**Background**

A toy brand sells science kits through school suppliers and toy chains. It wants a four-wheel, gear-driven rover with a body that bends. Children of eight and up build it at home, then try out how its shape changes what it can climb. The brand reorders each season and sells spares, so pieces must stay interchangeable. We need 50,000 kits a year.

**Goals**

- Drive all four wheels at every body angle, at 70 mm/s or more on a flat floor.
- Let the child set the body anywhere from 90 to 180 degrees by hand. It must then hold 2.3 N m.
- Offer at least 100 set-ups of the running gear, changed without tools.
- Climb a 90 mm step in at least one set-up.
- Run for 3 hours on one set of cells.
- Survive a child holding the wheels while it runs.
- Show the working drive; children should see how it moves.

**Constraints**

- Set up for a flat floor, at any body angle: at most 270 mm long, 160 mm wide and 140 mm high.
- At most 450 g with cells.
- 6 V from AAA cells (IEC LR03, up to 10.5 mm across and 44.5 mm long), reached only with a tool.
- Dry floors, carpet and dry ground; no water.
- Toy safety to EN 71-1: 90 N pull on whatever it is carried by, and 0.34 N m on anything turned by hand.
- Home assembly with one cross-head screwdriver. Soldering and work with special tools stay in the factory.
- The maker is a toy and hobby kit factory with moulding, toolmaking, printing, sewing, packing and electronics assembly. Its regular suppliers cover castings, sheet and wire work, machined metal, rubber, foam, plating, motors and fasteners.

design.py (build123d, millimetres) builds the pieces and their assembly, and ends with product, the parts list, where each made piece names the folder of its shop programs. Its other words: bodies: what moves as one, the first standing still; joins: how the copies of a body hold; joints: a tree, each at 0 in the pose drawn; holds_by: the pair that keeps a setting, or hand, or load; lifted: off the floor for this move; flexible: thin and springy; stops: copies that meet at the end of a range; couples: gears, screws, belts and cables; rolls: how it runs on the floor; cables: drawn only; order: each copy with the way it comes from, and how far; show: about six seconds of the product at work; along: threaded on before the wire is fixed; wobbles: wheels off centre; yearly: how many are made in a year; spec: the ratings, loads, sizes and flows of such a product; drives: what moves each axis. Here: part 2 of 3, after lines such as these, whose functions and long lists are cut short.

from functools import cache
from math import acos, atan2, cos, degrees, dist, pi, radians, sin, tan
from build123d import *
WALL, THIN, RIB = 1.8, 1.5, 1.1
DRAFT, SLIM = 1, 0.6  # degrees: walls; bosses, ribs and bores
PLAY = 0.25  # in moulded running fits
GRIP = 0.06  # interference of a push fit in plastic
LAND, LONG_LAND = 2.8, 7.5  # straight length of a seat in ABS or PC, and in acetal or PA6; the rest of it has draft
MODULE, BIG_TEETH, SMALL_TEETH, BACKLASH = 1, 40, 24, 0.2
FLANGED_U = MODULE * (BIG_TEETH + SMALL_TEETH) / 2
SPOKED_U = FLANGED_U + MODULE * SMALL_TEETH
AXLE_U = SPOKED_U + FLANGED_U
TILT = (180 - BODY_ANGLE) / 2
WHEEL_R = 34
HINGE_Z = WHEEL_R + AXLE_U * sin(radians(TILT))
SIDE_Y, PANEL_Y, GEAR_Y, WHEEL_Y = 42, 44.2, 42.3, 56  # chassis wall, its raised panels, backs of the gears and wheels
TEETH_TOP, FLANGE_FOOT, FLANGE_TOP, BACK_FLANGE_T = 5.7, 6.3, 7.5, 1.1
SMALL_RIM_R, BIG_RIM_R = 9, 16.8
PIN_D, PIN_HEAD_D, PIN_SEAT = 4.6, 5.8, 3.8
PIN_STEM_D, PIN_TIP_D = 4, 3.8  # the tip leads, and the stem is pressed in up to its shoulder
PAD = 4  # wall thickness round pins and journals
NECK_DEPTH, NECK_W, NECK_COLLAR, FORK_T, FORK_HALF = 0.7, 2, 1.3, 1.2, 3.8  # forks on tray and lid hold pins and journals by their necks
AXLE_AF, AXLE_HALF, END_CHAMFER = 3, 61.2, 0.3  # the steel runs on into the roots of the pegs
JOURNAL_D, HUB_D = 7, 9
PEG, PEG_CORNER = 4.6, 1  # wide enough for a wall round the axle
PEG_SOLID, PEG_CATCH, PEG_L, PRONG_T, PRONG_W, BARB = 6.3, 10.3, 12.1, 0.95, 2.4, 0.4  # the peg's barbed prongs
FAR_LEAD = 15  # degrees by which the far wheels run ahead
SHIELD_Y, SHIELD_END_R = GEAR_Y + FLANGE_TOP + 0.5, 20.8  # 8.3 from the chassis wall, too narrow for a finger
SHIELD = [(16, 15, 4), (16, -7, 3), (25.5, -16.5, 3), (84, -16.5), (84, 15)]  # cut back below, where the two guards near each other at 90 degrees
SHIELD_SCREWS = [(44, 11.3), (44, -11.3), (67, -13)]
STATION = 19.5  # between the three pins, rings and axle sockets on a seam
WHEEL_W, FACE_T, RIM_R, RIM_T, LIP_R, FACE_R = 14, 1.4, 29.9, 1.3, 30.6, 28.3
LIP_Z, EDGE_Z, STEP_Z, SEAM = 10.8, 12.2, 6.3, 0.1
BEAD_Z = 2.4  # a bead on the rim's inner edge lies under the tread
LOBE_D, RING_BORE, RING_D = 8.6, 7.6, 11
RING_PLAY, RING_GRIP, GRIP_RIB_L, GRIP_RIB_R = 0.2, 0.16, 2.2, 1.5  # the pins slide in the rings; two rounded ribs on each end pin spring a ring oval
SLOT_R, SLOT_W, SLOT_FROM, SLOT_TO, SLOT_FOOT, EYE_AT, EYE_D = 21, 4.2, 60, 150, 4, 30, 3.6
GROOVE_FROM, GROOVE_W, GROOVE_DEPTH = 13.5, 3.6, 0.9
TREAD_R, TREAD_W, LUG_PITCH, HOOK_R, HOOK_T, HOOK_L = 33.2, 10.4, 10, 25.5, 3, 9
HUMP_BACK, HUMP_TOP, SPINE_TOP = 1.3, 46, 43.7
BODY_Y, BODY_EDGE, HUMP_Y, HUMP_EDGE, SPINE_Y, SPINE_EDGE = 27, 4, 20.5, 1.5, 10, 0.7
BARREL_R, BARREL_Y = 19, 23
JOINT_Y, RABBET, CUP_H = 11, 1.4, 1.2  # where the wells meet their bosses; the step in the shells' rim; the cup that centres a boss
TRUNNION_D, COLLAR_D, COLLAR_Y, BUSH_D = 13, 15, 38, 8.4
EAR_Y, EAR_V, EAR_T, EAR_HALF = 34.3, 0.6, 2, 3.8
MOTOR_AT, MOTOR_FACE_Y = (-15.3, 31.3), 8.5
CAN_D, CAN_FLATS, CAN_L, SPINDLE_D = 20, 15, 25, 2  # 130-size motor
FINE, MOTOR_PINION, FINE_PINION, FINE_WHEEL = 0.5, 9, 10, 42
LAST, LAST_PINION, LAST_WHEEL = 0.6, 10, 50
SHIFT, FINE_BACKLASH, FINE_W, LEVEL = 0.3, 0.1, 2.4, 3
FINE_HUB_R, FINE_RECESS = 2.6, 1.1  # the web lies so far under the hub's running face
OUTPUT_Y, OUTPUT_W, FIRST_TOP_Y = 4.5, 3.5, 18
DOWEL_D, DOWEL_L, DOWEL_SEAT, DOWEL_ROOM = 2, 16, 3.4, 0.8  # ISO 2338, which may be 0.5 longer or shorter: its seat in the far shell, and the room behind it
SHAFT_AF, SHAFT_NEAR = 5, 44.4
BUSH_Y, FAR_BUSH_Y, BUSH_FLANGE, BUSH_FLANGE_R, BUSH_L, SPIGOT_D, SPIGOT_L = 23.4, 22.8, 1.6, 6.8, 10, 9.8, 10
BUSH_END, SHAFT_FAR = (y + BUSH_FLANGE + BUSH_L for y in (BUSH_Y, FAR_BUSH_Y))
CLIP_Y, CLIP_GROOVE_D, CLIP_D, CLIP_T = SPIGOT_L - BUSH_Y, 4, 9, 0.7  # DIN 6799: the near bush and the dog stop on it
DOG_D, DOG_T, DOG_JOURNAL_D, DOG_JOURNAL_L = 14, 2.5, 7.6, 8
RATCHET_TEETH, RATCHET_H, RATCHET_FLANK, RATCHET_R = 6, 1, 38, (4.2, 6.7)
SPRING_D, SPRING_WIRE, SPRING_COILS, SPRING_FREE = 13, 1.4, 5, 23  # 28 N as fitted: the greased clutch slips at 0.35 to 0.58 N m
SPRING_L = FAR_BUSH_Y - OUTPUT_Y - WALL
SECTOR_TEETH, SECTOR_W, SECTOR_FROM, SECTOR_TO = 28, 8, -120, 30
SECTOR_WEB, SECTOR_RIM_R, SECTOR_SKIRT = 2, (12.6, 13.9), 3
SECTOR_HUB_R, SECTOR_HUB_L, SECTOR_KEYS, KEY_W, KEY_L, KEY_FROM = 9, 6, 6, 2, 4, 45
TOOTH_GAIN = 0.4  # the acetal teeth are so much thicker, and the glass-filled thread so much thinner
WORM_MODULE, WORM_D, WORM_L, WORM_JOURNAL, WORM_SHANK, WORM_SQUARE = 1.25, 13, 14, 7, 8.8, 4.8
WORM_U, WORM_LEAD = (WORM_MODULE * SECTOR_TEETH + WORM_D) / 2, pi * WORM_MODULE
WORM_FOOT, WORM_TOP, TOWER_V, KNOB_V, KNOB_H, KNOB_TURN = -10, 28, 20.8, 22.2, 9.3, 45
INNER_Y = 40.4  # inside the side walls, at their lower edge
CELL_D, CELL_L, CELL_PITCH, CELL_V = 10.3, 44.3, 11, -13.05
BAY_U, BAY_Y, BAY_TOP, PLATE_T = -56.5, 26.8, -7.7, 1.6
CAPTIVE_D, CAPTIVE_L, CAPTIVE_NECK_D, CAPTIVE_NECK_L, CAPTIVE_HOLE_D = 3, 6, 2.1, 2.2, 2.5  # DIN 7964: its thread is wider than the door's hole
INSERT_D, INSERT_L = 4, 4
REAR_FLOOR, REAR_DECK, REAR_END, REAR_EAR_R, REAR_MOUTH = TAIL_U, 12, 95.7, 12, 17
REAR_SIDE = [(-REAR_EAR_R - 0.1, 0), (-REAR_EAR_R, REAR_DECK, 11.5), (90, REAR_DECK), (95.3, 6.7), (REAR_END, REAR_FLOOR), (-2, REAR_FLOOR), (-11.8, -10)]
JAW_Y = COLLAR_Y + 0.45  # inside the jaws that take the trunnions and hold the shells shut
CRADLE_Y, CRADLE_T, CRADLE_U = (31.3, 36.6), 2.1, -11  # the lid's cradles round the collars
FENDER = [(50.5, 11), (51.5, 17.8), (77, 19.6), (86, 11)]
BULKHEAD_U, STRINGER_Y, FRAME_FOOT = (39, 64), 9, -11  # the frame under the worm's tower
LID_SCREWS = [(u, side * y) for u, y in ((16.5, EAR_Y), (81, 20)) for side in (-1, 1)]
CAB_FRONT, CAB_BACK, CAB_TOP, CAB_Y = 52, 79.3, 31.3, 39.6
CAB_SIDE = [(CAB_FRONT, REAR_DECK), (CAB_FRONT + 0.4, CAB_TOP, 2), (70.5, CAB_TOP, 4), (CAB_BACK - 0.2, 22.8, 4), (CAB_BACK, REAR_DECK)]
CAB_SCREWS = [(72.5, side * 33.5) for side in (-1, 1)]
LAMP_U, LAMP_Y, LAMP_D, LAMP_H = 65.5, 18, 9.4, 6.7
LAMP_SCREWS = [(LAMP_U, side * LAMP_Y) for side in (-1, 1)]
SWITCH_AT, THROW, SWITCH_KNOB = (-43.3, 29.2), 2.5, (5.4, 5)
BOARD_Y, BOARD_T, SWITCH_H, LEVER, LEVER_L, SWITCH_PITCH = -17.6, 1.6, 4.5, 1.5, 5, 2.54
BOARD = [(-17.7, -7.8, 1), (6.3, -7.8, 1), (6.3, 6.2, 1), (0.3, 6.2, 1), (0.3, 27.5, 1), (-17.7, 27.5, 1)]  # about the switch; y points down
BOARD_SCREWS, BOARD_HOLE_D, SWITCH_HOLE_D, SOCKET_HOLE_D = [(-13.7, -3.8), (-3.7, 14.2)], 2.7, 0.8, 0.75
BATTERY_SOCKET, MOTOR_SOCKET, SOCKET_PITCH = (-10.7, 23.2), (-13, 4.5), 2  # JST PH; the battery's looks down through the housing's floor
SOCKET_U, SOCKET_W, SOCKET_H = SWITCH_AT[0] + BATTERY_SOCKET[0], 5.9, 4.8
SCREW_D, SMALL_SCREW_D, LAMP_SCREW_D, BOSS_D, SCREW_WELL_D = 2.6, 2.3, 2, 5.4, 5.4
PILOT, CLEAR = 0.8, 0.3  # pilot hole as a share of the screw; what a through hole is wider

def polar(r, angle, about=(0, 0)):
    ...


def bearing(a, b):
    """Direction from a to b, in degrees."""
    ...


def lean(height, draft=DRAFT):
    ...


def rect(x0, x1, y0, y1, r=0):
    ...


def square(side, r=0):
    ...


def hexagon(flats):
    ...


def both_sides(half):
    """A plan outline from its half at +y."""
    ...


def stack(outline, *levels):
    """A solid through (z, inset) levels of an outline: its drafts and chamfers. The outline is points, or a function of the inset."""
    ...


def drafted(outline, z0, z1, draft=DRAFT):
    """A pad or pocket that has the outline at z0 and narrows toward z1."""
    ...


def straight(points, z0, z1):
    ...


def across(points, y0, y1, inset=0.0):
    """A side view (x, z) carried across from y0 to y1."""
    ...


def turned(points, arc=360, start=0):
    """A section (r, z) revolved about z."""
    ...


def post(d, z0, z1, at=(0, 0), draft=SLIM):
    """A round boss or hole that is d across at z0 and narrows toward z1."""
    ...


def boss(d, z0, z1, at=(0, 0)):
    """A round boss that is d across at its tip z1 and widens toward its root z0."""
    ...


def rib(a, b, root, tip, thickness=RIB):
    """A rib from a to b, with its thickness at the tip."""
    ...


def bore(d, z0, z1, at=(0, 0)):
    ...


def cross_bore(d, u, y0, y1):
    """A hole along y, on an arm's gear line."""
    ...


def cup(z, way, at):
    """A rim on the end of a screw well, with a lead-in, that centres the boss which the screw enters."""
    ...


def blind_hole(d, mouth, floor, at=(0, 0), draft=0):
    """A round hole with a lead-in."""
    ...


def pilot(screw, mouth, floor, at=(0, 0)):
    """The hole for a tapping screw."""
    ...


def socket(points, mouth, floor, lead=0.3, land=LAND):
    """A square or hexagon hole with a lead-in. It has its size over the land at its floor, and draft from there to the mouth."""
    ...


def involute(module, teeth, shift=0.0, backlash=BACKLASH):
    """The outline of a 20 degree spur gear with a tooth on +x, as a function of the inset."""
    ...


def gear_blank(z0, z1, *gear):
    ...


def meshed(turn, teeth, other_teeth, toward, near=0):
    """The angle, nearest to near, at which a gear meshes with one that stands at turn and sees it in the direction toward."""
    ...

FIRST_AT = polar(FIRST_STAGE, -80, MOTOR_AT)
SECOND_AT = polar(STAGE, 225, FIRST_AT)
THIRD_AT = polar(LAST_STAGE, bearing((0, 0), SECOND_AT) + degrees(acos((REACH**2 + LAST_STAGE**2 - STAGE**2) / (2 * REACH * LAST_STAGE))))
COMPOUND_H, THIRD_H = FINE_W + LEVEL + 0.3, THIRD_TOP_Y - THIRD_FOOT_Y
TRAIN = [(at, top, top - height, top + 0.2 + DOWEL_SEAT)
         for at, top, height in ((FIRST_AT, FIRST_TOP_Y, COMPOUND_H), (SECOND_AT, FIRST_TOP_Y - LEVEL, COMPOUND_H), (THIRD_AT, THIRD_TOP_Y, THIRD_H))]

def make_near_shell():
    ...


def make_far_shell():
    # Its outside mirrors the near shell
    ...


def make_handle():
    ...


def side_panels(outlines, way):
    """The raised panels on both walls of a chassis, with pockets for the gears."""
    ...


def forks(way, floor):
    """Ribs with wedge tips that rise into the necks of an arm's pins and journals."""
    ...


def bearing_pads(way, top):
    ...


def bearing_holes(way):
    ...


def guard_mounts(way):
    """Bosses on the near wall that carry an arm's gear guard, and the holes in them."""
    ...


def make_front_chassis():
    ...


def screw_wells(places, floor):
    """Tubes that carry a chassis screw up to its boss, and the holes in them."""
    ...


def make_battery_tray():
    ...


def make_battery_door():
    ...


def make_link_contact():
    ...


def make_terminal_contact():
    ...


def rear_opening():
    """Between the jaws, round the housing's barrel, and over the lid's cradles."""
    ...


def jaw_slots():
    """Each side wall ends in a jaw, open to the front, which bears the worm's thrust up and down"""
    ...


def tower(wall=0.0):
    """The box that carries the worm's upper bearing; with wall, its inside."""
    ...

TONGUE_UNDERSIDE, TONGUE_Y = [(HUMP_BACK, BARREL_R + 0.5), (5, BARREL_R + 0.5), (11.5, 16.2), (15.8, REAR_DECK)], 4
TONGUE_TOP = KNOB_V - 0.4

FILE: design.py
def make_rear_chassis():
    with BuildPart() as room:
        add(drafted(rect(REAR_EAR_R - 0.8, 100, -INNER_Y, INNER_Y), REAR_FLOOR - 1, REAR_DECK, SLIM))
        add(bearing_pads(1, REAR_DECK), mode=Mode.SUBTRACT)
        # Bosses for the lid; webs brace the two that the cradles pull on
        add([boss(BOSS_D, REAR_DECK, EAR_V, at) for at in LID_SCREWS], mode=Mode.SUBTRACT)
        add([rib((10, y), (u + 10, y), REAR_DECK, EAR_V + CUP_H + 0.3, 1.3) for u, y in LID_SCREWS[:2]], mode=Mode.SUBTRACT)
        add(across([(0, -30), (0, REAR_DECK), *REAR_SIDE[2:4], (REAR_END + 0.3, -30)], -SIDE_Y, SIDE_Y, WALL), mode=Mode.INTERSECT)
    with BuildPart() as fenders:
        add(across(FENDER, -SIDE_Y, SIDE_Y))
        add(drafted(rect(40, 100, -CAB_Y - 0.6, CAB_Y + 0.6), 21, 10), mode=Mode.SUBTRACT)
    with BuildPart() as tongue:  # a channel, open below
        back = REAR_MOUTH + 1
        add(across([*TONGUE_UNDERSIDE, (back, REAR_DECK), (back, TONGUE_TOP), (HUMP_BACK, TONGUE_TOP)], -TONGUE_Y, TONGUE_Y))
        add(drafted(rect(0, back + 1, -TONGUE_Y, TONGUE_Y), REAR_DECK, KNOB_V), mode=Mode.INTERSECT)
        add(drafted(rect(7, REAR_MOUTH + 0.3, WALL - TONGUE_Y, TONGUE_Y - WALL), REAR_DECK, TONGUE_TOP - 2), mode=Mode.SUBTRACT)
    with BuildPart() as chassis:
        add(across(REAR_SIDE, -SIDE_Y, SIDE_Y))
        add(fenders.part)
        add([room.part, *rear_opening()], mode=Mode.SUBTRACT)
        # Two stringers and two bulkheads carry the worm's thrust to the side walls
        root = REAR_DECK - WALL + 0.2
        add([rib((BARREL_R + 2, y), (BULKHEAD_U[1], y), root, FRAME_FOOT, 1.3) for y in (-STRINGER_Y, STRINGER_Y)])
        add([rib((u, -INNER_Y - 0.5), (u, INNER_Y + 0.5), root, FRAME_FOOT, 1.3) for u in BULKHEAD_U])
        add(side_panels([FENDER, rect(14, 80, REAR_FLOOR, REAR_FLOOR + 1.8)], 1))
        # Worm tower under the knob, with the tongue that meets the hump when the body is straight
        add([tower(), tongue.part])
        add([tower(WALL), bore(WORM_JOURNAL + PLAY, REAR_DECK, KNOB_V, (WORM_U, 0))], mode=Mode.SUBTRACT)
        bosses, holes = guard_mounts(1)
        add(bosses)
        add([*bearing_holes(1), *jaw_slots(), *holes], mode=Mode.SUBTRACT)
        add([pilot(SCREW_D, EAR_V, REAR_DECK - WALL, at) for at in LID_SCREWS], mode=Mode.SUBTRACT)
        add([bore(SCREW_D + CLEAR, REAR_DECK - WALL, REAR_DECK, at) for at in CAB_SCREWS], mode=Mode.SUBTRACT)
    return chassis.part


LID_UNDERSIDE = [(CRADLE_U, -10), (-2, REAR_FLOOR), (REAR_END - WALL - 0.3, REAR_FLOOR)]


def make_rear_lid():
    top, end = REAR_FLOOR + PLATE_T, LID_UNDERSIDE[-1][0]
    screw_u, r = LID_SCREWS[0][0], (COLLAR_D + PLAY + 0.1) / 2
    with BuildPart() as cradles:  # they hold the trunnions in the chassis' jaws, and pull on the front bosses at the height of the hinge
        half = CRADLE_T / 2 + lean(REAR_FLOOR, SLIM)
        add([drafted(rect(CRADLE_U - 1, screw_u, side * (y - half), side * (y + half)), REAR_FLOOR, 3, SLIM) for y in CRADLE_Y for side in (-1, 1)])
        horn = [(screw_u, EAR_V - 0.2), (r + 0.4, EAR_V - 0.2), (r, 0), (-r, 0), (-r - 0.7, 2), (CRADLE_U + 0.9, 2), (CRADLE_U + 0.2, 0)]
        add(across([*LID_UNDERSIDE[:2], (screw_u, REAR_FLOOR), *horn], -SIDE_Y, SIDE_Y), mode=Mode.INTERSECT)
        add(cross_bore(2 * r, 0, -SIDE_Y, SIDE_Y), mode=Mode.SUBTRACT)
    with BuildPart() as lid:
        jaw = [(0, BODY_Y + 0.7), (0, JAW_Y - 0.3), (REAR_EAR_R - 0.4, JAW_Y - 0.3), (REAR_EAR_R - 0.4, INNER_Y - 0.2)]
        add(straight(both_sides([(REAR_MOUTH, BODY_Y + 0.7), *jaw, (end, INNER_Y - 0.2)]), REAR_FLOOR, top))
        add(cradles.part)
        tubes, holes = screw_wells(LID_SCREWS, REAR_FLOOR)
        add([*tubes, *forks(1, top), boss(WORM_JOURNAL + 3.4, top, WORM_FOOT - 0.5, (WORM_U, 0))])
        add([cup(EAR_V, 1, at) for at in LID_SCREWS])
        add([rib((34, y), (74, y), top, top + 3) for y in (-12, 12)])
        add([*holes, blind_hole(WORM_JOURNAL + PLAY + 0.1, WORM_FOOT - 0.5, top, (WORM_U, 0), SLIM)], mode=Mode.SUBTRACT)
    return lid.part


def cab_form(wall=0.0):
    """The cab's outside; with wall, its inside."""
    foot = REAR_DECK - 2 * wall
    side = [(CAB_FRONT, foot), *CAB_SIDE[1:-1], (CAB_BACK, foot)]
    form = Pos(0, 0, 0) * Rot(90, 0, 0) * stack(side, (-CAB_Y - 1, wall), (CAB_Y + 1, wall))
    plan = stack(rect(40, 90, -CAB_Y, CAB_Y), (foot, wall), (CAB_TOP + 1, wall + lean(CAB_TOP + 1 - foot)))
    return (form & plan).solid()


def make_cab():
    with BuildPart() as room:
        add(cab_form(THIN))
        add([boss(BOSS_D, CAB_TOP, REAR_DECK, at) for at in CAB_SCREWS], mode=Mode.SUBTRACT)
    with BuildPart() as cab:
        add(cab_form())
        # Window bars on the wall that faces the hinge
        add([drafted(rect(CAB_FRONT - 0.9, CAB_FRONT + 1, y - 0.9, y + 0.9), REAR_DECK, CAB_TOP - 2) for y in (-36, -22, -8, 8, 22, 36)])
        add(room.part, mode=Mode.SUBTRACT)
        add([pilot(SCREW_D, REAR_DECK, 25.5, at) for at in CAB_SCREWS], mode=Mode.SUBTRACT)
        add([bore(LAMP_SCREW_D + CLEAR, CAB_TOP - THIN, CAB_TOP, at) for at in LAMP_SCREWS], mode=Mode.SUBTRACT)
    return cab.part


def make_lamp_bar():
    r, ceiling = LAMP_D / 2, LAMP_H - 1.3
    with BuildPart() as bar:
        add(drafted(rect(-3.5, 3.5, -LAMP_Y, LAMP_Y), 0, 1.3))
        add(turned([(0, 0), (4.4, 0), (4.3, 2.6), (3.4, 3.5), (0, 3.5)]))
        with Locations((0, -LAMP_Y), (0, LAMP_Y)):
            add(turned([(0, 0), (r, 0), (r - 0.15, LAMP_H - 0.8), (r - 0.9, LAMP_H), (0, LAMP_H)]))
            add(drafted(rect(-r - 1.4, -r + 1.2, -2, 2), 0, LAMP_H - 0.4, 2))
            # Cored from below, round a screw boss
            add(post(LAMP_D - 2.4, 0, ceiling, draft=DRAFT), mode=Mode.SUBTRACT)
            add(boss(2 * LAMP_SCREW_D, ceiling, 0))
            add(pilot(LAMP_SCREW_D, 0, ceiling), mode=Mode.SUBTRACT)
        add(post(5, 0, 2.2, draft=10), mode=Mode.SUBTRACT)
    return bar.part


KNOB = [(*polar(r, 45 * k), corner) for k, (r, corner) in enumerate([(21.8, 3.5), (11.5, 8)] * 4)]
KNOB_SEAT = WORM_TOP - KNOB_V + 1.2  # of the screw's head


def make_angle_knob():
    seat = WORM_TOP - KNOB_V
    with BuildPart() as knob:
        add(stack(KNOB, (0, 0), (KNOB_H - 0.8, lean(KNOB_H)), (KNOB_H, 0.9)))
        add(stack(KNOB, (0, THIN), (KNOB_H - THIN, THIN + lean(KNOB_H))), mode=Mode.SUBTRACT)
        # Hub, which bears the worm's thrust on the tower; square socket and the screw's recess
        add(boss(10, KNOB_H - 1, TOWER_V + 0.2 - KNOB_V))
        add([socket(square(WORM_SQUARE + 0.1), TOWER_V + 0.2 - KNOB_V, seat), bore(SCREW_D + CLEAR, seat, KNOB_H), boss(SCREW_WELL_D, KNOB_H, KNOB_SEAT)], mode=Mode.SUBTRACT)
    return knob.part


WORM_END, WORM_SHOULDER = REAR_FLOOR + PLATE_T + 0.9, TOWER_V - WALL - 0.2  # the gate's vestige on its foot stays off the lid


def worm_cores():
    return [post(4.8, WORM_END, WORM_SHOULDER - 1), pilot(SCREW_D, WORM_TOP, WORM_SHOULDER + 1)]


def make_worm():
    # One start, right hand; at 5.5 degrees of lead it locks itself
    pitch_r, slope = WORM_D / 2, tan(radians(20))
    tip, root, gap = pitch_r + WORM_MODULE, pitch_r - 1.25 * WORM_MODULE, (WORM_LEAD + BACKLASH) / 4 + TOOTH_GAIN / 2

    def groove(floor):
        return [(r, side * (gap + (r - pitch_r) * slope)) for r, side in ((floor, -1), (tip + 0.3, -1), (tip + 0.3, 1), (floor, 1))]

    with BuildPart() as turn:
        with BuildLine() as helix:
            Helix(WORM_LEAD, WORM_LEAD, pitch_r)
        with BuildSketch(Plane.XZ):
            Polygon(*groove(root), align=None)
        sweep(path=helix.wire(), is_frenet=True)
    with BuildPart() as relief:  # the groove runs straight across the mould's parting, with draft, so that no flank is undercut
        add(Rot(90, 0, 0) * stack(groove(root - 0.5), (-root, -0.03 - lean(root)), (0, -0.03), (root, -0.03 - lean(root))))
        add(bore(2 * root + 0.04, -WORM_LEAD, WORM_LEAD), mode=Mode.SUBTRACT)
    with BuildPart() as worm:
        journal, shank, half = WORM_JOURNAL / 2, WORM_SHANK / 2, WORM_L / 2
        add(turned([(0, WORM_END), (journal - 0.4, WORM_END), (journal, WORM_END + 0.4), (journal, WORM_FOOT), (shank, WORM_FOOT), (shank, -half - 0.7),
                    (tip, -half + 0.7), (tip, half - 0.7), (shank, half + 0.7), (shank, WORM_SHOULDER), (journal, WORM_SHOULDER), (journal, TOWER_V + 0.1), (0, TOWER_V + 0.1)]))
        for k in range(-3, 3):
            add(Pos(0, 0, k * WORM_LEAD) * turn.part, mode=Mode.SUBTRACT)
        for k in range(-4, 5):
            add(Pos(0, 0, k * WORM_LEAD / 2) * Rot(0, 0, 180 * k) * relief.part, mode=Mode.SUBTRACT)
        add(Rot(0, 0, KNOB_TURN) * stack(square(WORM_SQUARE), (TOWER_V, 0), (WORM_TOP - 0.4, 0), (WORM_TOP, 0.4)))
        add(worm_cores(), mode=Mode.SUBTRACT)
    return worm.part


def sector_room():
    """The hollow in the sector's drum, and the bore that the clutch passes through."""
    half, inner, through = SECTOR_W / 2, SECTOR_RIM_R[0], SECTOR_HUB_R - 1.5
    return turned([(0, -half), (inner, -half), (inner - 0.1, half - SECTOR_WEB - 0.6), (inner - 0.7, half - SECTOR_WEB), (through, half - SECTOR_WEB),
                   (through - 0.1, half + SECTOR_HUB_L), (0, half + SECTOR_HUB_L)])


def make_hinge_sector():
    # A closed drum on the hinge axis with teeth over part of its rim; its hub is keyed in the near shell
    half, span, hub_top = SECTOR_W / 2, SECTOR_TO - SECTOR_FROM, SECTOR_W / 2 + SECTOR_HUB_L
    inner, outer = SECTOR_RIM_R
    root, skirt, clear = WORM_MODULE * (SECTOR_TEETH / 2 - 1.25), BARREL_R - WALL - PLAY, LAST * (LAST_WHEEL / 2 + 1 - SHIFT) + 0.4

    def segment(r, arc, start):
        return turned([(inner, -half), (r, -half), (r - lean(SECTOR_W, SLIM), half), (inner, half)], arc, start)

    with BuildPart() as sector:
        add(Rot(0, 0, 180 / SECTOR_TEETH - 2 * TILT) * gear_blank(-half, half, WORM_MODULE, SECTOR_TEETH, 0, BACKLASH - 2 * TOOTH_GAIN))
        add(segment(BARREL_R + 1, span - 10, SECTOR_FROM + 5), mode=Mode.INTERSECT)
        # End blocks fill the barrel's window; a skirt closes the tooth spaces and runs under the far shell's wall, round the output gear
        add([segment(BARREL_R, 5.5, start) for start in (SECTOR_FROM, SECTOR_TO - 5.5)])
        add(turned([(inner, -half), (clear, -half), (clear + 0.05, -half - SECTOR_SKIRT), (skirt - 0.05, -half - SECTOR_SKIRT), (skirt, -half), (skirt, 0.2 - half),
                    (root - 0.3, 2 - half), (inner, 2 - half)], span, SECTOR_FROM))
        add(turned([(0, -half), (outer, -half), (outer - 0.1, half), (SECTOR_HUB_R, half), (SECTOR_HUB_R - 0.06, hub_top - 0.5), (SECTOR_HUB_R - 0.5, hub_top), (0, hub_top)]))
        with PolarLocations(0, SECTOR_KEYS, KEY_FROM):
            add(drafted(rect(SECTOR_HUB_R - 0.5, SECTOR_HUB_R + 1.4, -KEY_W / 2, KEY_W / 2), half, half + KEY_L, SLIM))
        add(sector_room(), mode=Mode.SUBTRACT)
    return sector.part


# ---------------------------------------------------------------- side gears and axles

def pin_bore(top):
    """An idler's bore, with the recess for the pin's head."""
    r, head = (PIN_D + PLAY) / 2, PIN_HEAD_D / 2 + 0.15
    return turned([(0, 0), (r + 0.3, 0), (r, 0.3), (r, PIN_SEAT), (head, PIN_SEAT), (head, top), (0, top)])


def flange(r):
    return turned([(0, FLANGE_FOOT), (r, FLANGE_FOOT), (r, FLANGE_TOP - 0.3), (r - 0.3, FLANGE_TOP), (0, FLANGE_TOP)])


SMALL_FLANGE_R, BIG_FLANGE_R, HINGE_FLANGE_R = MODULE * SMALL_TEETH / 2 + 1.1, MODULE * BIG_TEETH / 2 + 1.1, MODULE * BIG_TEETH / 2 + 1.8
IDLER_BACK = BACK_FLANGE_T + FLANGE_FOOT - TEETH_TOP


def make_flanged_gear():
    back, web = IDLER_BACK, FLANGE_TOP - 0.8
    diamond = [polar(r, 45 * k) + corner for k, (r, corner) in enumerate([(SMALL_RIM_R + 0.7, ()), (7.4, (40,))] * 4)]
    with BuildPart() as gear:
        add([gear_blank(back, FLANGE_FOOT, MODULE, SMALL_TEETH), flange(SMALL_FLANGE_R)])
        add(boss(2 * SMALL_RIM_R, FLANGE_TOP, back), mode=Mode.SUBTRACT)
        add(drafted(diamond, back, web, SLIM))
        add(stack(diamond, (back, RIB), (web - THIN, RIB + 0.05)), mode=Mode.SUBTRACT)  # cored from behind
        add(boss(8.2, web - 1, 0))
        add(pin_bore(web), mode=Mode.SUBTRACT)
    return gear.part


def make_spoked_gear():
    hub_top = TEETH_TOP - 0.3
    with BuildPart() as gear:
        add([bore(2 * SMALL_FLANGE_R, 0, BACK_FLANGE_T), gear_blank(BACK_FLANGE_T, TEETH_TOP, MODULE, SMALL_TEETH)])
        add(boss(2 * SMALL_RIM_R - 0.2, TEETH_TOP, 0), mode=Mode.SUBTRACT)
        add(post(8.2, 0, hub_top))
        with PolarLocations(0, 4):
            add(drafted(rect(3, SMALL_RIM_R + 0.5, -0.85, 0.85), 0, hub_top - 0.6))
        add(pin_bore(hub_top), mode=Mode.SUBTRACT)
    return gear.part


PIN_HEAD_AT = GEAR_Y - SIDE_Y + PIN_SEAT + 0.2


def necked_end(d, wall):
    """The section of a pin or journal, from its tip to the inner face of the wall, whose outer face is at z = wall."""
    r, neck, inside = d / 2, d / 2 - NECK_DEPTH, wall - PAD
    tip = inside - NECK_W - NECK_COLLAR
    return [(0, tip), (r - 0.3, tip), (r, tip + 0.3), (r, inside - NECK_W), (neck, inside - NECK_W), (neck, inside), (r, inside)]


def make_gear_pin():
    head, stem = PIN_HEAD_AT, (PIN_STEM_D + GRIP) / 2
    with BuildPart() as pin:
        add(turned([*necked_end(PIN_TIP_D, 0), (stem, 0.5 - PAD), (stem, 0), (PIN_D / 2, 0), (PIN_D / 2, head),
                    (PIN_HEAD_D / 2, head), (PIN_HEAD_D / 2, head + 0.9), (PIN_HEAD_D / 2 - 0.6, head + 1.5), (0, head + 1.5)]))
        add(straight(rect(-0.6, 0.6, -3, 3), head - 1, head + 2), mode=Mode.SUBTRACT)
    return pin.part


HINGE_SEAT = SHAFT_NEAR - GEAR_Y + 1.4
HINGE_WEB = [polar(r, 60 * k) + corner for k, (r, corner) in enumerate([(BIG_RIM_R + 1.6, ()), (10.8, (36,))] * 3)]


def make_hinge_gear():
    web, hub_end = TEETH_TOP - 0.3, GEAR_Y - BUSH_END
    with BuildPart() as gear:
        add(drafted(involute(MODULE, BIG_TEETH), BACK_FLANGE_T, TEETH_TOP, SLIM))
        add(bore(2 * HINGE_FLANGE_R, 0, BACK_FLANGE_T))
        add(post(2 * BIG_RIM_R, TEETH_TOP, BACK_FLANGE_T, draft=2), mode=Mode.SUBTRACT)
        add(drafted(HINGE_WEB, 0, web))
        add(stack(HINGE_WEB, (0, 1.3), (web - THIN, 1.4)), mode=Mode.SUBTRACT)
        add([boss(12.4, web - 1, HINGE_SEAT - 1.4), boss(BUSH_D - 0.2, HINGE_SEAT - 1, -hub_end)])
        add([post(10, web, HINGE_SEAT), bore(3.3, 0, web), socket(hexagon(SHAFT_AF + 0.1), -hub_end, SHAFT_NEAR - GEAR_Y, 0.2)], mode=Mode.SUBTRACT)
    return gear.part


HUB_L, JOURNAL_L = WHEEL_Y - GEAR_Y - 0.1, GEAR_Y - SIDE_Y + PAD + NECK_W + NECK_COLLAR


def hub_features(lead):
    """Necked journal, spacer and square peg of an axle's end, and the hole for the axle, which stands behind the peg by lead."""
    hub, flat, catch = HUB_D / 2, PEG / 2 - 0.04, PEG_CATCH + 0.25
    body = turned([*necked_end(JOURNAL_D, SIDE_Y - GEAR_Y), (JOURNAL_D / 2, 0), (hub + 0.15, 0), (hub, HUB_L), (0, HUB_L)])
    peg = stack(square(2 * flat, PEG_CORNER), (0, -0.3), (0.25, -lean(PEG_SOLID, SLIM)), (PEG_SOLID, 0))
    # The barbs lead in at 20 degrees and let go at 55
    prong = [(flat - PRONG_T, PEG_SOLID), (flat, PEG_SOLID), (flat, catch), (flat + BARB, catch + lean(BARB, 35)),
             (flat + BARB - lean(PEG_L - catch - lean(BARB, 35), 20), PEG_L), (flat - PRONG_T, PEG_L)]
    prongs = [across([(side * x, z) for x, z in prong], -PRONG_W / 2, PRONG_W / 2) for side in (-1, 1)]
    hole = Rot(0, 0, -lead) * socket(hexagon(AXLE_AF - GRIP), -JOURNAL_L, AXLE_HALF - GEAR_Y, 0.2, LONG_LAND)
    return [body, *(Pos(0, 0, HUB_L) * solid for solid in (peg, *prongs))], hole


def make_axle_gear():
    hub, hole = hub_features(0)
    with BuildPart() as gear:
        add([gear_blank(IDLER_BACK, FLANGE_FOOT, MODULE, BIG_TEETH), flange(BIG_FLANGE_R)])
        add(post(2 * BIG_RIM_R + 0.6, IDLER_BACK, FLANGE_FOOT - 0.2), mode=Mode.SUBTRACT)
        add([*hub, boss(HUB_D + 0.4, FLANGE_FOOT, 0)])
        with PolarLocations(0, 6):
            add(drafted(rect(3.5, BIG_RIM_R + 1, -RIB / 2, RIB / 2), FLANGE_FOOT, 3))
        add(hole, mode=Mode.SUBTRACT)
    return gear.part


def make_axle_hub():
    hub, hole = hub_features(FAR_LEAD)
    with BuildPart() as part:
        add(hub)
        add(hole, mode=Mode.SUBTRACT)
    return part.part


def make_gear_guard():
    """It is flat, so that it fits the front arm turned over."""
    with BuildPart() as guard:
        add([straight(SHIELD, 0, WALL), bore(2 * SHIELD_END_R, 0, WALL, (AXLE_U, 0))])
        add([bore(HUB_D + 1.6, 0, WALL, (AXLE_U, 0)), *(bore(SCREW_D + CLEAR, 0, WALL, at) for at in SHIELD_SCREWS)], mode=Mode.SUBTRACT)
    return guard.part


def chamfered(flats, z0, z1):
    """What is left of a hexagon bar when both its ends are chamfered."""
    end, run = flats / 2 - END_CHAMFER, flats / 2
    return turned([(0, z0), (end, z0), (end + run, z0 + run), (end + run, z1 - run), (end, z1), (0, z1)])


def make_axle():
    with BuildPart() as axle:
        with BuildSketch():
            RegularPolygon(AXLE_AF / 2, 6, major_radius=False)
        extrude(amount=AXLE_HALF, both=True)
        add(chamfered(AXLE_AF, -AXLE_HALF, AXLE_HALF), mode=Mode.INTERSECT)
    return axle.part


# ---------------------------------------------------------------- wheels

STATIONS = [(k * STATION, 0) for k in (-1, 0, 1)]
WHEEL_INSIDE = WHEEL_W - FACE_T


@cache
def half_wheel():
    """The dished half disc at +y that both wheel halves start from."""
    inner, slope = RIM_R - RIM_T, lean(LIP_Z)
    with BuildPart() as half:
        add(turned([(0, WHEEL_INSIDE), (inner - 1.2, WHEEL_INSIDE), (inner - slope, WHEEL_INSIDE - 1.2), (inner, 0),
                    (RIM_R - slope, 0), (LIP_R, BEAD_Z / 2), (LIP_R, BEAD_Z - 0.1), (RIM_R - lean(LIP_Z - BEAD_Z), BEAD_Z), (RIM_R, LIP_Z),
                    (LIP_R, LIP_Z), (LIP_R, EDGE_Z), (FACE_R, WHEEL_W), (STATION / 2 + 1.5, WHEEL_W), (STATION / 2 + 0.5, WHEEL_W + 0.8),
                    (STATION / 2 - 0.5, WHEEL_W + 0.8), (STATION / 2 - 1.5, WHEEL_W), (0, WHEEL_W)], 180))
        # Wall along the seam, and ribs square to it that slope down to the stations
        add(drafted(rect(-inner - 0.3, inner + 0.3, -1, SEAM + RIM_T + 0.1), WHEEL_INSIDE + 0.2, STEP_Z, SLIM))
        for x, _ in STATIONS:
            reach = ((inner + 0.5) ** 2 - (abs(x) + 0.3) ** 2) ** 0.5
            web = drafted(rect(x - RIB / 2 - 0.1, x + RIB / 2 + 0.1, 1, reach), WHEEL_INSIDE - 0.1, 1, SLIM)
            web -= Pos(x, 0, 0) * Rot(0, 0, 90) * across([(0, 0), (11.5, 0), (RING_D / 2 + 0.5, 4), (0, 4)], -RIB, RIB)
            add(web + drafted(rect(x - RIB / 2 - 0.1, x + RIB / 2 + 0.1, 1, reach - 2), WHEEL_INSIDE + 0.1, WHEEL_INSIDE - 0.1, SLIM))
        # Room for the tread's hooks
        for side in (-1, 1):
            add(drafted(rect(side * HOOK_R, side * (LIP_R + 1), -2, SEAM + HOOK_T), 0, STEP_Z, SLIM), mode=Mode.SUBTRACT)
            add(straight(rect(side * RIM_R, side * (LIP_R + 1), -2, 4.5), LIP_Z - 0.1, WHEEL_W), mode=Mode.SUBTRACT)
    return half.part


def wheel_slot(inset):
    """The curved slot, or with a negative inset the wall round it."""
    w = SLOT_W / 2 - inset
    middle = (SLOT_FROM + SLOT_TO) / 2
    ends = [(polar(SLOT_R - side * w, at), polar(w, at - side * 90, polar(SLOT_R, at)), polar(SLOT_R + side * w, at)) for at, side in ((SLOT_FROM, 1), (SLOT_TO, -1))]
    return Wire([Edge.make_three_point_arc(*ends[0]), Edge.make_three_point_arc(ends[0][2], polar(SLOT_R + w, middle), ends[1][0]),
                 Edge.make_three_point_arc(*ends[1]), Edge.make_three_point_arc(ends[1][2], polar(SLOT_R - w, middle), ends[0][0])])


def wheel_openings():
    eye = EYE_D / 2
    return [stack(wheel_slot, (WHEEL_W, -0.9), (WHEEL_W - 0.8, -0.1), (SLOT_FOOT, 0.02)),
            Pos(*polar(SLOT_R, EYE_AT)) * turned([(0, WHEEL_W), (eye + 0.8, WHEEL_W), (eye + 0.1, WHEEL_W - 0.7), (eye, STEP_Z + 1.2), (0, STEP_Z + 1.2)])]


def slotted_seam(top=WHEEL_W + 1):
    """What lies before the slotted half's seam, which leans out toward the face."""
    return drafted(rect(-40, 40, -10, SEAM + lean(WHEEL_W + 1, SLIM)), 0, top, SLIM)


def catch_windows():
    """From the seam into each lobe: the peg's barbs catch on its floor, whichever way the peg is turned"""
    r, depth = PEG / 2 + BARB + 0.4, LOBE_D / 2 + 1
    plan = straight([(-r - lean(depth), -depth), (r + lean(depth), -depth), (r - lean(r), r, r - 0.1), (lean(r) - r, r, r - 0.1)], 0, WHEEL_W)
    side = [(-depth, PEG_CATCH - lean(depth)), (depth, PEG_CATCH + lean(depth)), (depth, PEG_L + 0.3 - lean(depth)), (-depth, PEG_L + 0.3 + lean(depth))]
    window = (plan & Rot(0, 0, 90) * across(side, -depth, depth)).solid()
    return [Pos(*at) * window for at in STATIONS]


def make_slotted_half():
    pin, crest = (RING_BORE - RING_PLAY) / 2, (RING_BORE + RING_GRIP) / 2
    with BuildPart() as half:
        add(half_wheel())
        add([stack(wheel_slot, (WHEEL_INSIDE + 0.1, -RIB - 0.2), (SLOT_FOOT, -RIB)), boss(EYE_D + 2 * RIB, WHEEL_INSIDE + 0.1, STEP_Z, polar(SLOT_R, EYE_AT))])
        add(wheel_openings(), mode=Mode.SUBTRACT)
        add(stack(wheel_slot, (SLOT_FOOT, -RIB), (0, -RIB - 0.1)), mode=Mode.SUBTRACT)
        # The seam's face, and room for the other half's rings
        add(slotted_seam(), mode=Mode.SUBTRACT)
        add([boss(RING_D + 0.5, 0, STEP_Z, at) for at in STATIONS], mode=Mode.SUBTRACT)
        # Three lobes, each a pin with a square socket for the axle
        with Locations(*STATIONS):
            add([post(LOBE_D, WHEEL_W, STEP_Z, draft=DRAFT), turned([(0, 0), (pin - 0.25, 0), (pin - lean(STEP_Z - 0.4), 0.4), (pin, STEP_Z), (0, STEP_Z)])])
            add(socket(square(PEG, PEG_CORNER), 0, PEG_CATCH + 0.1, 0.15), mode=Mode.SUBTRACT)
        add(catch_windows(), mode=Mode.SUBTRACT)
        # Ribs on both end pins, square to the seam: in every setting one of these pins at least stands in a ring
        start = STEP_Z - GRIP_RIB_L
        with Locations(STATIONS[0], STATIONS[-1]), PolarLocations(0, 2, 90):
            section = [(0, start - 1), (GRIP_RIB_R - 0.45, start - 1), (GRIP_RIB_R - lean(GRIP_RIB_L), start), (GRIP_RIB_R, STEP_Z), (0, STEP_Z)]
            add(Pos(crest - GRIP_RIB_R, 0) * turned(section, 120, -60))
    return half.part


RING_TOP = STEP_Z - 0.05


def plain_seam():
    """What lies before the plain half's seam above its rings, with the notches for the lobes."""
    face = drafted(rect(-40, 40, -10, SEAM + lean(WHEEL_W + 1 - RING_TOP, SLIM)), WHEEL_W + 1, RING_TOP, SLIM)
    return [face, *(post(LOBE_D + 0.4, WHEEL_W + 1, RING_TOP, at, DRAFT) for at in STATIONS)]


def make_plain_half():
    ring, hole, top = RING_D / 2, RING_BORE / 2, RING_TOP
    with BuildPart() as half:
        add(half_wheel())
        add([boss(RING_D, WHEEL_INSIDE + 0.1, top, at) for at in STATIONS])
        # A groove in the face, over the middle rib
        add(drafted(rect(-GROOVE_W / 2 - 0.8, GROOVE_W / 2 + 0.8, GROOVE_FROM - 0.8, RIM_R - 0.9, 1), WHEEL_INSIDE + 0.1, WHEEL_INSIDE - 0.7, 20))
        add(stack(rect(-GROOVE_W / 2, GROOVE_W / 2, GROOVE_FROM, LIP_R + 3, 1.5), (WHEEL_W, 0), (WHEEL_W - GROOVE_DEPTH, 0.4)), mode=Mode.SUBTRACT)
        add(straight(rect(-40, 40, -10, SEAM), 0, top), mode=Mode.SUBTRACT)
        add(plain_seam(), mode=Mode.SUBTRACT)
        # Three rings that the other half's pins enter; the axle's shoulder shuts one of them in
        with Locations(*STATIONS):
            add(turned([(0, 0), (ring - lean(top), 0), (ring, top), (0, top)]))
            add(turned([(0, 0), (hole - lean(STEP_Z), 0), (hole, top - 0.3), (hole + 0.3, top), (0, top)]), mode=Mode.SUBTRACT)
    return half.part


TREAD_FOOT, STRETCH, HOOK_STRETCH = LIP_Z - TREAD_W, 0.25, 0.8  # the tread is moulded so much smaller than its rim, and shorter at each hook: it is stretched by 2.6%
TREAD_MIDDLE = TREAD_FOOT + TREAD_W / 2


def make_tread():
    foot, top, inner = TREAD_FOOT, TREAD_FOOT + TREAD_W, RIM_R - STRETCH
    with BuildPart() as tread:
        # It lies between the rim's lip and its bead
        add(turned([(inner, BEAD_Z + 0.1), (LIP_R - 0.1, BEAD_Z + 0.1), (LIP_R - 0.1, foot), (TREAD_R - 1, foot),
                    (TREAD_R, foot + 1), (TREAD_R, TREAD_MIDDLE - 0.7), (TREAD_R + 0.5, TREAD_MIDDLE - 0.4),
                    (TREAD_R + 0.5, TREAD_MIDDLE + 0.4), (TREAD_R, TREAD_MIDDLE + 0.7), (TREAD_R, top - 1), (TREAD_R - 1, top), (inner, top)], 180))
        # Two staggered rows of lugs
        for edge, way, start in ((foot, 1, LUG_PITCH), (top, -1, LUG_PITCH / 2)):
            lug = [(TREAD_R - 0.6, edge + 0.6 * way), (TREAD_R + 0.1, edge + 0.6 * way), (WHEEL_R, edge + 1.6 * way), (WHEEL_R, TREAD_MIDDLE), (TREAD_R - 0.6, TREAD_MIDDLE)]
            with PolarLocations(0, round((180 - 2 * start) / LUG_PITCH) + 1, start, 180 - 2 * start, endpoint=True):
                add(across(lug, -0.9, 0.9))
        # Hooks round the ends of the rim
        leg = degrees(HOOK_L / RIM_R)
        for side, start in ((1, 0), (-1, 180 - leg)):
            add(straight(rect(side * (HOOK_R + 0.1), side * (LIP_R + 0.5), 0, SEAM + HOOK_T + HOOK_STRETCH), foot, STEP_Z - 0.2))
            add(turned(rect(HOOK_R + 0.1, RIM_R - RIM_T + 0.05, foot, STEP_Z - 0.2), leg, start))
        add(straight(rect(-40, 40, -1, SEAM), 0, WHEEL_W), mode=Mode.SUBTRACT)
    return tread.part


# ---------------------------------------------------------------- reduction and clutch

def compound_gear(height, pinion):
    with BuildPart() as gear:
        add(gear_blank(height - FINE_W, height, FINE, FINE_WHEEL, -SHIFT, FINE_BACKLASH))
        add(gear_blank(0, height - FINE_W, *pinion, SHIFT, FINE_BACKLASH))
        add(turned([(FINE_HUB_R, height), (FINE_HUB_R + 0.1, height - FINE_RECESS), (8.4, height - FINE_RECESS), (8.5, height)]), mode=Mode.SUBTRACT)
        add(bore(DOWEL_D + 0.15, 0, height), mode=Mode.SUBTRACT)
    return gear.part


def make_compound_gear():
    return compound_gear(COMPOUND_H, (FINE, FINE_PINION))


def make_third_gear():
    return compound_gear(THIRD_H, (LAST, LAST_PINION))


PINION_W = 4.5


def make_motor_pinion():
    r = (SPINDLE_D - 0.1) / 2  # on the knurled end of the motor's shaft
    with BuildPart() as pinion:
        add(gear_blank(0, PINION_W, FINE, MOTOR_PINION, SHIFT, FINE_BACKLASH))
        add(turned([(0, 0), (r + 0.2, 0), (r, 0.3), (r, PINION_W), (0, PINION_W)]), mode=Mode.SUBTRACT)
    return pinion.part


def ratchet(grow, inner, outer):
    """Face teeth that point to -z."""
    depth, half = RATCHET_H + grow, 1.45 + grow
    tooth = [(-half, 0), (half, 0), (half - lean(depth, RATCHET_FLANK), -depth), (lean(depth, RATCHET_FLANK) - half, -depth)]
    return [Rot(0, 0, 360 * k / RATCHET_TEETH) * across(tooth, inner, outer) for k in range(RATCHET_TEETH)]


def make_output_gear():
    """It runs on the dog's journal, and rises out of the ratchet against the spring when the wheels are held."""
    hub_top = DOG_JOURNAL_L - RATCHET_H
    with BuildPart() as gear:
        add(gear_blank(0, OUTPUT_W, LAST, LAST_WHEEL, -SHIFT, FINE_BACKLASH))
        add(post(24.8, OUTPUT_W, WALL), mode=Mode.SUBTRACT)
        add([boss(SPIGOT_D, WALL, hub_top), *ratchet(0, *RATCHET_R)])
        add(blind_hole(DOG_JOURNAL_D + 0.2, 0, hub_top), mode=Mode.SUBTRACT)
    return gear.part


def make_clutch_dog():
    """It slides onto the shaft's hexagon, and is shut in between the clip and the far bush."""
    foot, journal = CLIP_Y + CLIP_T - OUTPUT_Y, DOG_JOURNAL_D / 2
    with BuildPart() as dog:
        add([post(DOG_D, -DOG_T, 0), boss(BUSH_D, -DOG_T, foot)])
        add(turned([(0, 0), (journal, 0), (journal, DOG_JOURNAL_L - 0.3), (journal - 0.2, DOG_JOURNAL_L), (0, DOG_JOURNAL_L)]))
        add([*ratchet(0.03, RATCHET_R[0] - 0.2, DOG_D), socket(hexagon(SHAFT_AF + 0.08), foot, DOG_JOURNAL_L, 0.15, LONG_LAND)], mode=Mode.SUBTRACT)
    return dog.part

def make_clutch_spring():
    with BuildPart() as spring:
        with BuildSketch():
            Circle(SPRING_D / 2)
            Circle(SPRING_D / 2 - SPRING_WIRE, mode=Mode.SUBTRACT)
        extrude(amount=SPRING_L)
    return spring.part


def make_shaft_bush():
    end, r = BUSH_FLANGE + BUSH_L, BUSH_D / 2
    with BuildPart() as bush:
        add(turned([(0, -SPIGOT_L), (SPIGOT_D / 2 - lean(SPIGOT_L), -SPIGOT_L), (SPIGOT_D / 2, 0), (BUSH_FLANGE_R, 0), (BUSH_FLANGE_R, BUSH_FLANGE), (r + 0.11, BUSH_FLANGE), (r + 0.01, end - 0.4), (r - 0.3, end), (0, end)]))
        add(socket(hexagon(SHAFT_AF - GRIP), -SPIGOT_L, end, 0.15, LONG_LAND), mode=Mode.SUBTRACT)
    return bush.part


SHAFT_L, TAP_D, TAP_DRILL, TAP_L, TAP_DRILL_L = SHAFT_NEAR + SHAFT_FAR, 3, 2.5, 8, 10
GROOVE_AT, CLIP_GROOVE_W = SHAFT_NEAR + CLIP_Y, CLIP_T + 0.05  # from the shaft's near end


def make_hinge_shaft():
    with BuildPart() as shaft:
        with BuildSketch():
            RegularPolygon(SHAFT_AF / 2, 6, major_radius=False)
        extrude(amount=-SHAFT_L)
        add(chamfered(SHAFT_AF, -SHAFT_L, 0), mode=Mode.INTERSECT)
        add(turned(rect(CLIP_GROOVE_D / 2, SHAFT_AF, -GROOVE_AT - CLIP_GROOVE_W, -GROOVE_AT)), mode=Mode.SUBTRACT)
        r, point = TAP_DRILL / 2, TAP_DRILL / 2 / tan(radians(59))
        with Locations(Pos(0, 0, 0), Pos(0, 0, -SHAFT_L) * Rot(180, 0, 0)):
            add(turned([(0, 0), (TAP_D / 2, 0), (TAP_D / 2, -TAP_L), (r, -TAP_L), (r, -TAP_DRILL_L), (0, -TAP_DRILL_L - point)]), mode=Mode.SUBTRACT)
    return shaft.part


# ---------------------------------------------------------------- switch and board

KNOB_FLANGE_Y, KNOB_FLANGE_T, KNOB_OUT = -BODY_Y + WALL + 1.4, 1.1, 6.1


def make_switch_knob():
    length, height = SWITCH_KNOB
    with BuildPart() as knob:
        add(straight(rect(-6.4, length / 2 + 0.6, -height / 2 - 1.2, height / 2 + 1.2), 0, KNOB_FLANGE_T))  # behind the wall
        add(stack(rect(-length / 2, length / 2, -height / 2, height / 2, 0.6), (KNOB_FLANGE_T, 0), (KNOB_OUT - 0.6, 0.07), (KNOB_OUT, 0.5)))
        with Locations((-0.8, 0, KNOB_OUT), (0.8, 0, KNOB_OUT)):
            Box(0.6, height, 0.9, mode=Mode.SUBTRACT)
        add(socket(square(LEVER - GRIP), 0, KNOB_FLANGE_Y - BOARD_Y + SWITCH_H + LEVER_L, land=LONG_LAND), mode=Mode.SUBTRACT)
    return knob.part


SWITCH_PINS = [(k * SWITCH_PITCH, 0) for k in (-1, 0, 1)]
SOCKET_PINS = [(side * SOCKET_PITCH / 2, 0) for side in (-1, 1)]


def make_switch_board():
    with BuildPart() as board:
        add(straight(BOARD, 0, BOARD_T))
        add([bore(BOARD_HOLE_D, 0, BOARD_T, at) for at in BOARD_SCREWS] + [bore(SWITCH_HOLE_D, 0, BOARD_T, at) for at in SWITCH_PINS], mode=Mode.SUBTRACT)
        with Locations(BATTERY_SOCKET, MOTOR_SOCKET):
            add([bore(SOCKET_HOLE_D, 0, BOARD_T, at) for at in SOCKET_PINS], mode=Mode.SUBTRACT)
    return board.part


# ---------------------------------------------------------------- bought parts

def make_motor():
    """Can and end bell of a 130-size motor; its front face is at z = 0."""
    with BuildPart() as motor:
        with BuildSketch():
            Circle(CAN_D / 2)
            Rectangle(CAN_D, CAN_FLATS, mode=Mode.INTERSECT)
        extrude(amount=-CAN_L)
        add([bore(10, -CAN_L - 2, -CAN_L), bore(6, 0, 1.6)])
        add([straight(rect(x - 0.9, x + 0.9, -CAN_FLATS / 2 - 2, -CAN_FLATS / 2), 2 - CAN_L, 2.4 - CAN_L) for x in (-3.5, 3.5)])  # solder tags
        add([bore(SPINDLE_D + 0.06, -CAN_L - 1, 1.6), bore(13.4, 4 - CAN_L, -2)], mode=Mode.SUBTRACT)
    return motor.part


def make_motor_rotor():
    with BuildPart() as rotor:
        add([bore(SPINDLE_D, -CAN_L - 0.9, 9.5), bore(12.6, 4.1 - CAN_L, -2.1)])
    return rotor.part


def make_cell():
    r = CELL_D / 2
    with BuildPart() as cell:
        add(turned([(0, 0), (r - 0.4, 0), (r, 0.5), (r, 42.6), (r - 0.4, 43.1), (1.85, 43.1), (1.85, CELL_L), (0, CELL_L)]))
    return cell.part


def make_switch():
    with BuildPart() as switch:
        add(straight(rect(-5.2, 5.2, -2.2, 2.2), 0, SWITCH_H))
        add([bore(0.65, -BOARD_T - 1, 0, at) for at in SWITCH_PINS])
        travel = THROW / 2 + 0.1
        add([straight(rect(-2 - travel, 2 + travel, -1.55, 1.55), 1.45, SWITCH_H - 0.45),
             straight(rect(-LEVER / 2 - travel, LEVER / 2 + travel, -0.85, 0.85), SWITCH_H - 0.5, SWITCH_H)], mode=Mode.SUBTRACT)
    return switch.part


def make_switch_lever():
    with BuildPart() as lever:
        add([straight(rect(-2, 2, -1.5, 1.5), 1.5, SWITCH_H - 0.5), straight(square(LEVER), SWITCH_H - 0.5, SWITCH_H + LEVER_L)])
    return lever.part


def plug_room():
    return [straight(rect(-2.4, 2.4, -2.2, 1.2), 1.5, 6), straight(rect(-0.55, 0.55, 1, 1.7), 2.5, 6)]


def make_socket():
    """JST B2B-PH-K"""
    with BuildPart() as part:
        add(straight(rect(-SOCKET_W / 2, SOCKET_W / 2, -2.8, 1.7), 0, 6))
        add(plug_room(), mode=Mode.SUBTRACT)
        add([bore(0.6, -BOARD_T - 1, 0, at) for at in SOCKET_PINS])
    return part.part


PLUG_TOP, SIDE_ENTRY = 8, Pos(0, 0.25, SOCKET_H - 1.7) * Rot(0, 0, 180) * Rot(90, 0, 0)  # where a plug lies in the side socket


def make_side_socket():
    """JST S2B-PH-K"""
    with BuildPart() as part:
        add(straight(rect(-SOCKET_W / 2, SOCKET_W / 2, -1.35, 6.25), 0, SOCKET_H))
        add([SIDE_ENTRY * room for room in plug_room()], mode=Mode.SUBTRACT)
        add([bore(0.6, -BOARD_T - 1, 0, at) for at in SOCKET_PINS])
    return part.part


def make_plug():
    """JST PHR-2, with its key."""
    with BuildPart() as plug:
        add([straight(rect(-2.42, 2.42, -2.22, 1.22), 1.5, 6), straight(rect(-2.9, 2.9, -2.8, 1.7), 6, PLUG_TOP), straight(rect(-0.45, 0.45, 1, 1.7), 2.6, 6)])
    return plug.part


def make_dowel():
    r = DOWEL_D / 2
    with BuildPart() as dowel:
        add(turned([(0, 0), (r - 0.2, 0), (r, 0.2), (r, DOWEL_L - 0.2), (r - 0.2, DOWEL_L), (0, DOWEL_L)]))
    return dowel.part


M3_PAN = 5.6, 2.4, (0.36, 1.15)  # ISO 7045: head, its height, point


def pan_screw(d, length, head, height, point):
    """A pan head screw with a cross recess; point: length and radius of its tip."""
    with BuildPart() as screw:
        add(turned([(0, -length), (point[1], -length), (d / 2, point[0] - length), (d / 2, 0), (head / 2, 0), (head / 2, height, 0.55 * height), (0, height)]))
        with PolarLocations(0, 2, 0, 180):
            add(across([(-0.32 * head, height), (-0.1 * head, 0.4 * height), (0.1 * head, 0.4 * height), (0.32 * head, height)], -0.12 * d, 0.12 * d), mode=Mode.SUBTRACT)
    return screw.part


def tapping_screw(d, length):
    return pan_screw(d, length, 1.9 * d, 0.83 * d, (0.8 * d, 0.1 * d))


def make_door_screw():
    """A captive screw: its shank is necked between head and thread."""
    with BuildPart() as screw:
        add(pan_screw(CAPTIVE_D, CAPTIVE_L, *M3_PAN))
        add(turned(rect(CAPTIVE_NECK_D / 2, CAPTIVE_D, -CAPTIVE_NECK_L, 0)), mode=Mode.SUBTRACT)
    return screw.part


def make_insert():
    with BuildPart() as insert:
        add(turned(rect(CAPTIVE_D / 2, INSERT_D / 2, -INSERT_L, 0)))
    return insert.part


def make_shaft_clip():
    with BuildPart() as clip:
        add(turned(rect(CLIP_GROOVE_D / 2, CLIP_D / 2, 0, CLIP_T)))
        add(straight(rect(0, CLIP_D, -0.4 * CLIP_GROOVE_D, 0.4 * CLIP_GROOVE_D), 0, CLIP_T), mode=Mode.SUBTRACT)
    return clip.part


def make_wave_washer():
    with BuildPart() as washer:
        add(turned(rect(1.6, 3.5, 0, 0.5)))
    return washer.part


# ---------------------------------------------------------------- where things stand

FRONT, REAR = Pos(0, 0, HINGE_Z) * Rot(0, -TILT, 0), Pos(0, 0, HINGE_Z) * Rot(0, TILT, 0)
NEAR, FAR, UNDER = Rot(90, 0, 0), Rot(-90, 0, 0), Rot(180, 0, 0)  # a piece's z points to the viewer, away, down


def point(arm, u, y, v):
    return list((arm * Pos(u, y, v)).position)


def way(arm, u, y, v):
    return list((Rot(arm.orientation) * Pos(u, y, v)).position)


def on_axis(arm, at, y, turn=0, facing=NEAR):
    """On the cross axis through (u, v) of an arm, turned anticlockwise as seen from the near side."""
    return arm * Pos(at[0], y, at[1]) * Rot(0, -turn, 0) * facing


FRONT_AXLE_TURN = -TILT
FRONT_SPOKED_TURN = meshed(FRONT_AXLE_TURN, BIG_TEETH, SMALL_TEETH, 0, 25)
FRONT_FLANGED_TURN = meshed(FRONT_SPOKED_TURN, SMALL_TEETH, SMALL_TEETH, 0)
SHAFT_TURN = meshed(FRONT_FLANGED_TURN, SMALL_TEETH, BIG_TEETH, 0, 97)
REAR_FLANGED_TURN = meshed(SHAFT_TURN + 2 * TILT, BIG_TEETH, SMALL_TEETH, 0)
REAR_SPOKED_TURN = meshed(REAR_FLANGED_TURN, SMALL_TEETH, SMALL_TEETH, 0, 45)
REAR_AXLE_TURN = meshed(REAR_SPOKED_TURN, SMALL_TEETH, BIG_TEETH, 0, TILT)
THIRD_TURN = meshed(SHAFT_TURN, LAST_WHEEL, LAST_PINION, bearing((0, 0), THIRD_AT))
SECOND_TURN = meshed(THIRD_TURN, FINE_WHEEL, FINE_PINION, bearing(THIRD_AT, SECOND_AT))
FIRST_TURN = meshed(SECOND_TURN, FINE_WHEEL, FINE_PINION, bearing(SECOND_AT, FIRST_AT))
MOTOR_TURN = meshed(FIRST_TURN, FINE_WHEEL, MOTOR_PINION, bearing(FIRST_AT, MOTOR_AT))

AXLES = [(FRONT, (-AXLE_U, 0), FRONT_AXLE_TURN), (REAR, (AXLE_U, 0), REAR_AXLE_TURN)]
FLANGED = [(FRONT, (-FLANGED_U, 0), FRONT_FLANGED_TURN), (REAR, (FLANGED_U, 0), REAR_FLANGED_TURN)]
SPOKED = [(FRONT, (-SPOKED_U, 0), FRONT_SPOKED_TURN), (REAR, (SPOKED_U, 0), REAR_SPOKED_TURN)]
# Wheels: front near, front far, rear near, rear far; by how many stations the slotted and the plain half stand off the axle
WHEELS = [place for arm, at, turn in AXLES for place in (on_axis(arm, at, -WHEEL_Y, turn), on_axis(arm, at, WHEEL_Y, turn - FAR_LEAD, FAR))]
SETTINGS = [(-1, 0), (0, -1), (0, 0), (0, 0)]
SLOTTED_HALVES = [wheel * Pos(slotted * STATION, 0, 0) for wheel, (slotted, _) in zip(WHEELS, SETTINGS)]
PLAIN_HALVES = [wheel * Pos(plain * STATION, 0, 0) * Rot(0, 0, 180) for wheel, (_, plain) in zip(WHEELS, SETTINGS)]
BOARD_PLACE = on_axis(FRONT, SWITCH_AT, BOARD_Y, facing=FAR)
BATTERY_SOCKET_PLACE, MOTOR_SOCKET_PLACE = (BOARD_PLACE * Pos(*at, BOARD_T) for at in (BATTERY_SOCKET, MOTOR_SOCKET))
LEVER_AT = (SWITCH_AT[0] - THROW / 2, SWITCH_AT[1])


def contact_place(u, side):
    return FRONT * Pos(u, side * BAY_Y, BAY_TOP) * Rot(0, 0, 90 + 90 * side) * FAR


if __name__ == "__main__":
    slotted, plain, tread = make_slotted_half(), make_plain_half(), make_tread()
    flanged, spoked, gear_pin = make_flanged_gear(), make_spoked_gear(), make_gear_pin()
    axle, axle_gear, axle_hub, bush = make_axle(), make_axle_gear(), make_axle_hub(), make_shaft_bush()
    compound, dowel, cell, link, terminal = make_compound_gear(), make_dowel(), make_cell(), make_link_contact(), make_terminal_contact()
    plug, guard = make_plug(), make_gear_guard()
    long_screw, short_screw, board_screw = tapping_screw(SCREW_D, 10), tapping_screw(SCREW_D, 8), tapping_screw(SMALL_SCREW_D, 8)
    lamp_screw, hinge_screw, washer = tapping_screw(LAMP_SCREW_D, 6), pan_screw(TAP_D, 6, *M3_PAN), make_wave_washer()
    hinge = (0, 0)
    shaft_ends = [on_axis(FRONT, hinge, -GEAR_Y - HINGE_SEAT), on_axis(FRONT, hinge, SHAFT_FAR, facing=FAR)]
    assembly = Compound(children=[
        REAR * make_rear_chassis(),  # Rear chassis-1
        REAR * make_rear_lid(),  # Rear lid-1
        REAR * make_cab(),  # Cab-1
        REAR * Pos(LAMP_U, 0, CAB_TOP) * make_lamp_bar(),  # Lamp bar-1
        REAR * Pos(WORM_U, 0, 0) * make_worm(),  # Worm-1
        REAR * Pos(WORM_U, 0, KNOB_V) * Rot(0, 0, KNOB_TURN) * make_angle_knob(),  # Angle knob-1
        FRONT * make_front_chassis(),  # Front chassis-1
        FRONT * make_battery_tray(),  # Battery tray-1
        FRONT * make_battery_door(),  # Battery door-1
        FRONT * NEAR * make_near_shell(),  # Near shell-1
        FRONT * NEAR * make_far_shell(),  # Far shell-1
        FRONT * NEAR * make_handle(),  # Handle-1
        FRONT * NEAR * make_hinge_sector(),  # Hinge sector-1
        on_axis(FRONT, MOTOR_AT, MOTOR_FACE_Y, 0, FAR) * make_motor(),  # Motor-1
        on_axis(FRONT, MOTOR_AT, MOTOR_FACE_Y, 0, FAR) * make_motor_rotor(),  # Motor rotor-1
        on_axis(FRONT, MOTOR_AT, FIRST_TOP_Y - PINION_W, MOTOR_TURN, FAR) * make_motor_pinion(),  # Motor pinion-1
        *[on_axis(FRONT, at, foot, turn, FAR) * compound for (at, _, foot, _), turn in zip(TRAIN, (FIRST_TURN, SECOND_TURN))],  # Compound gear
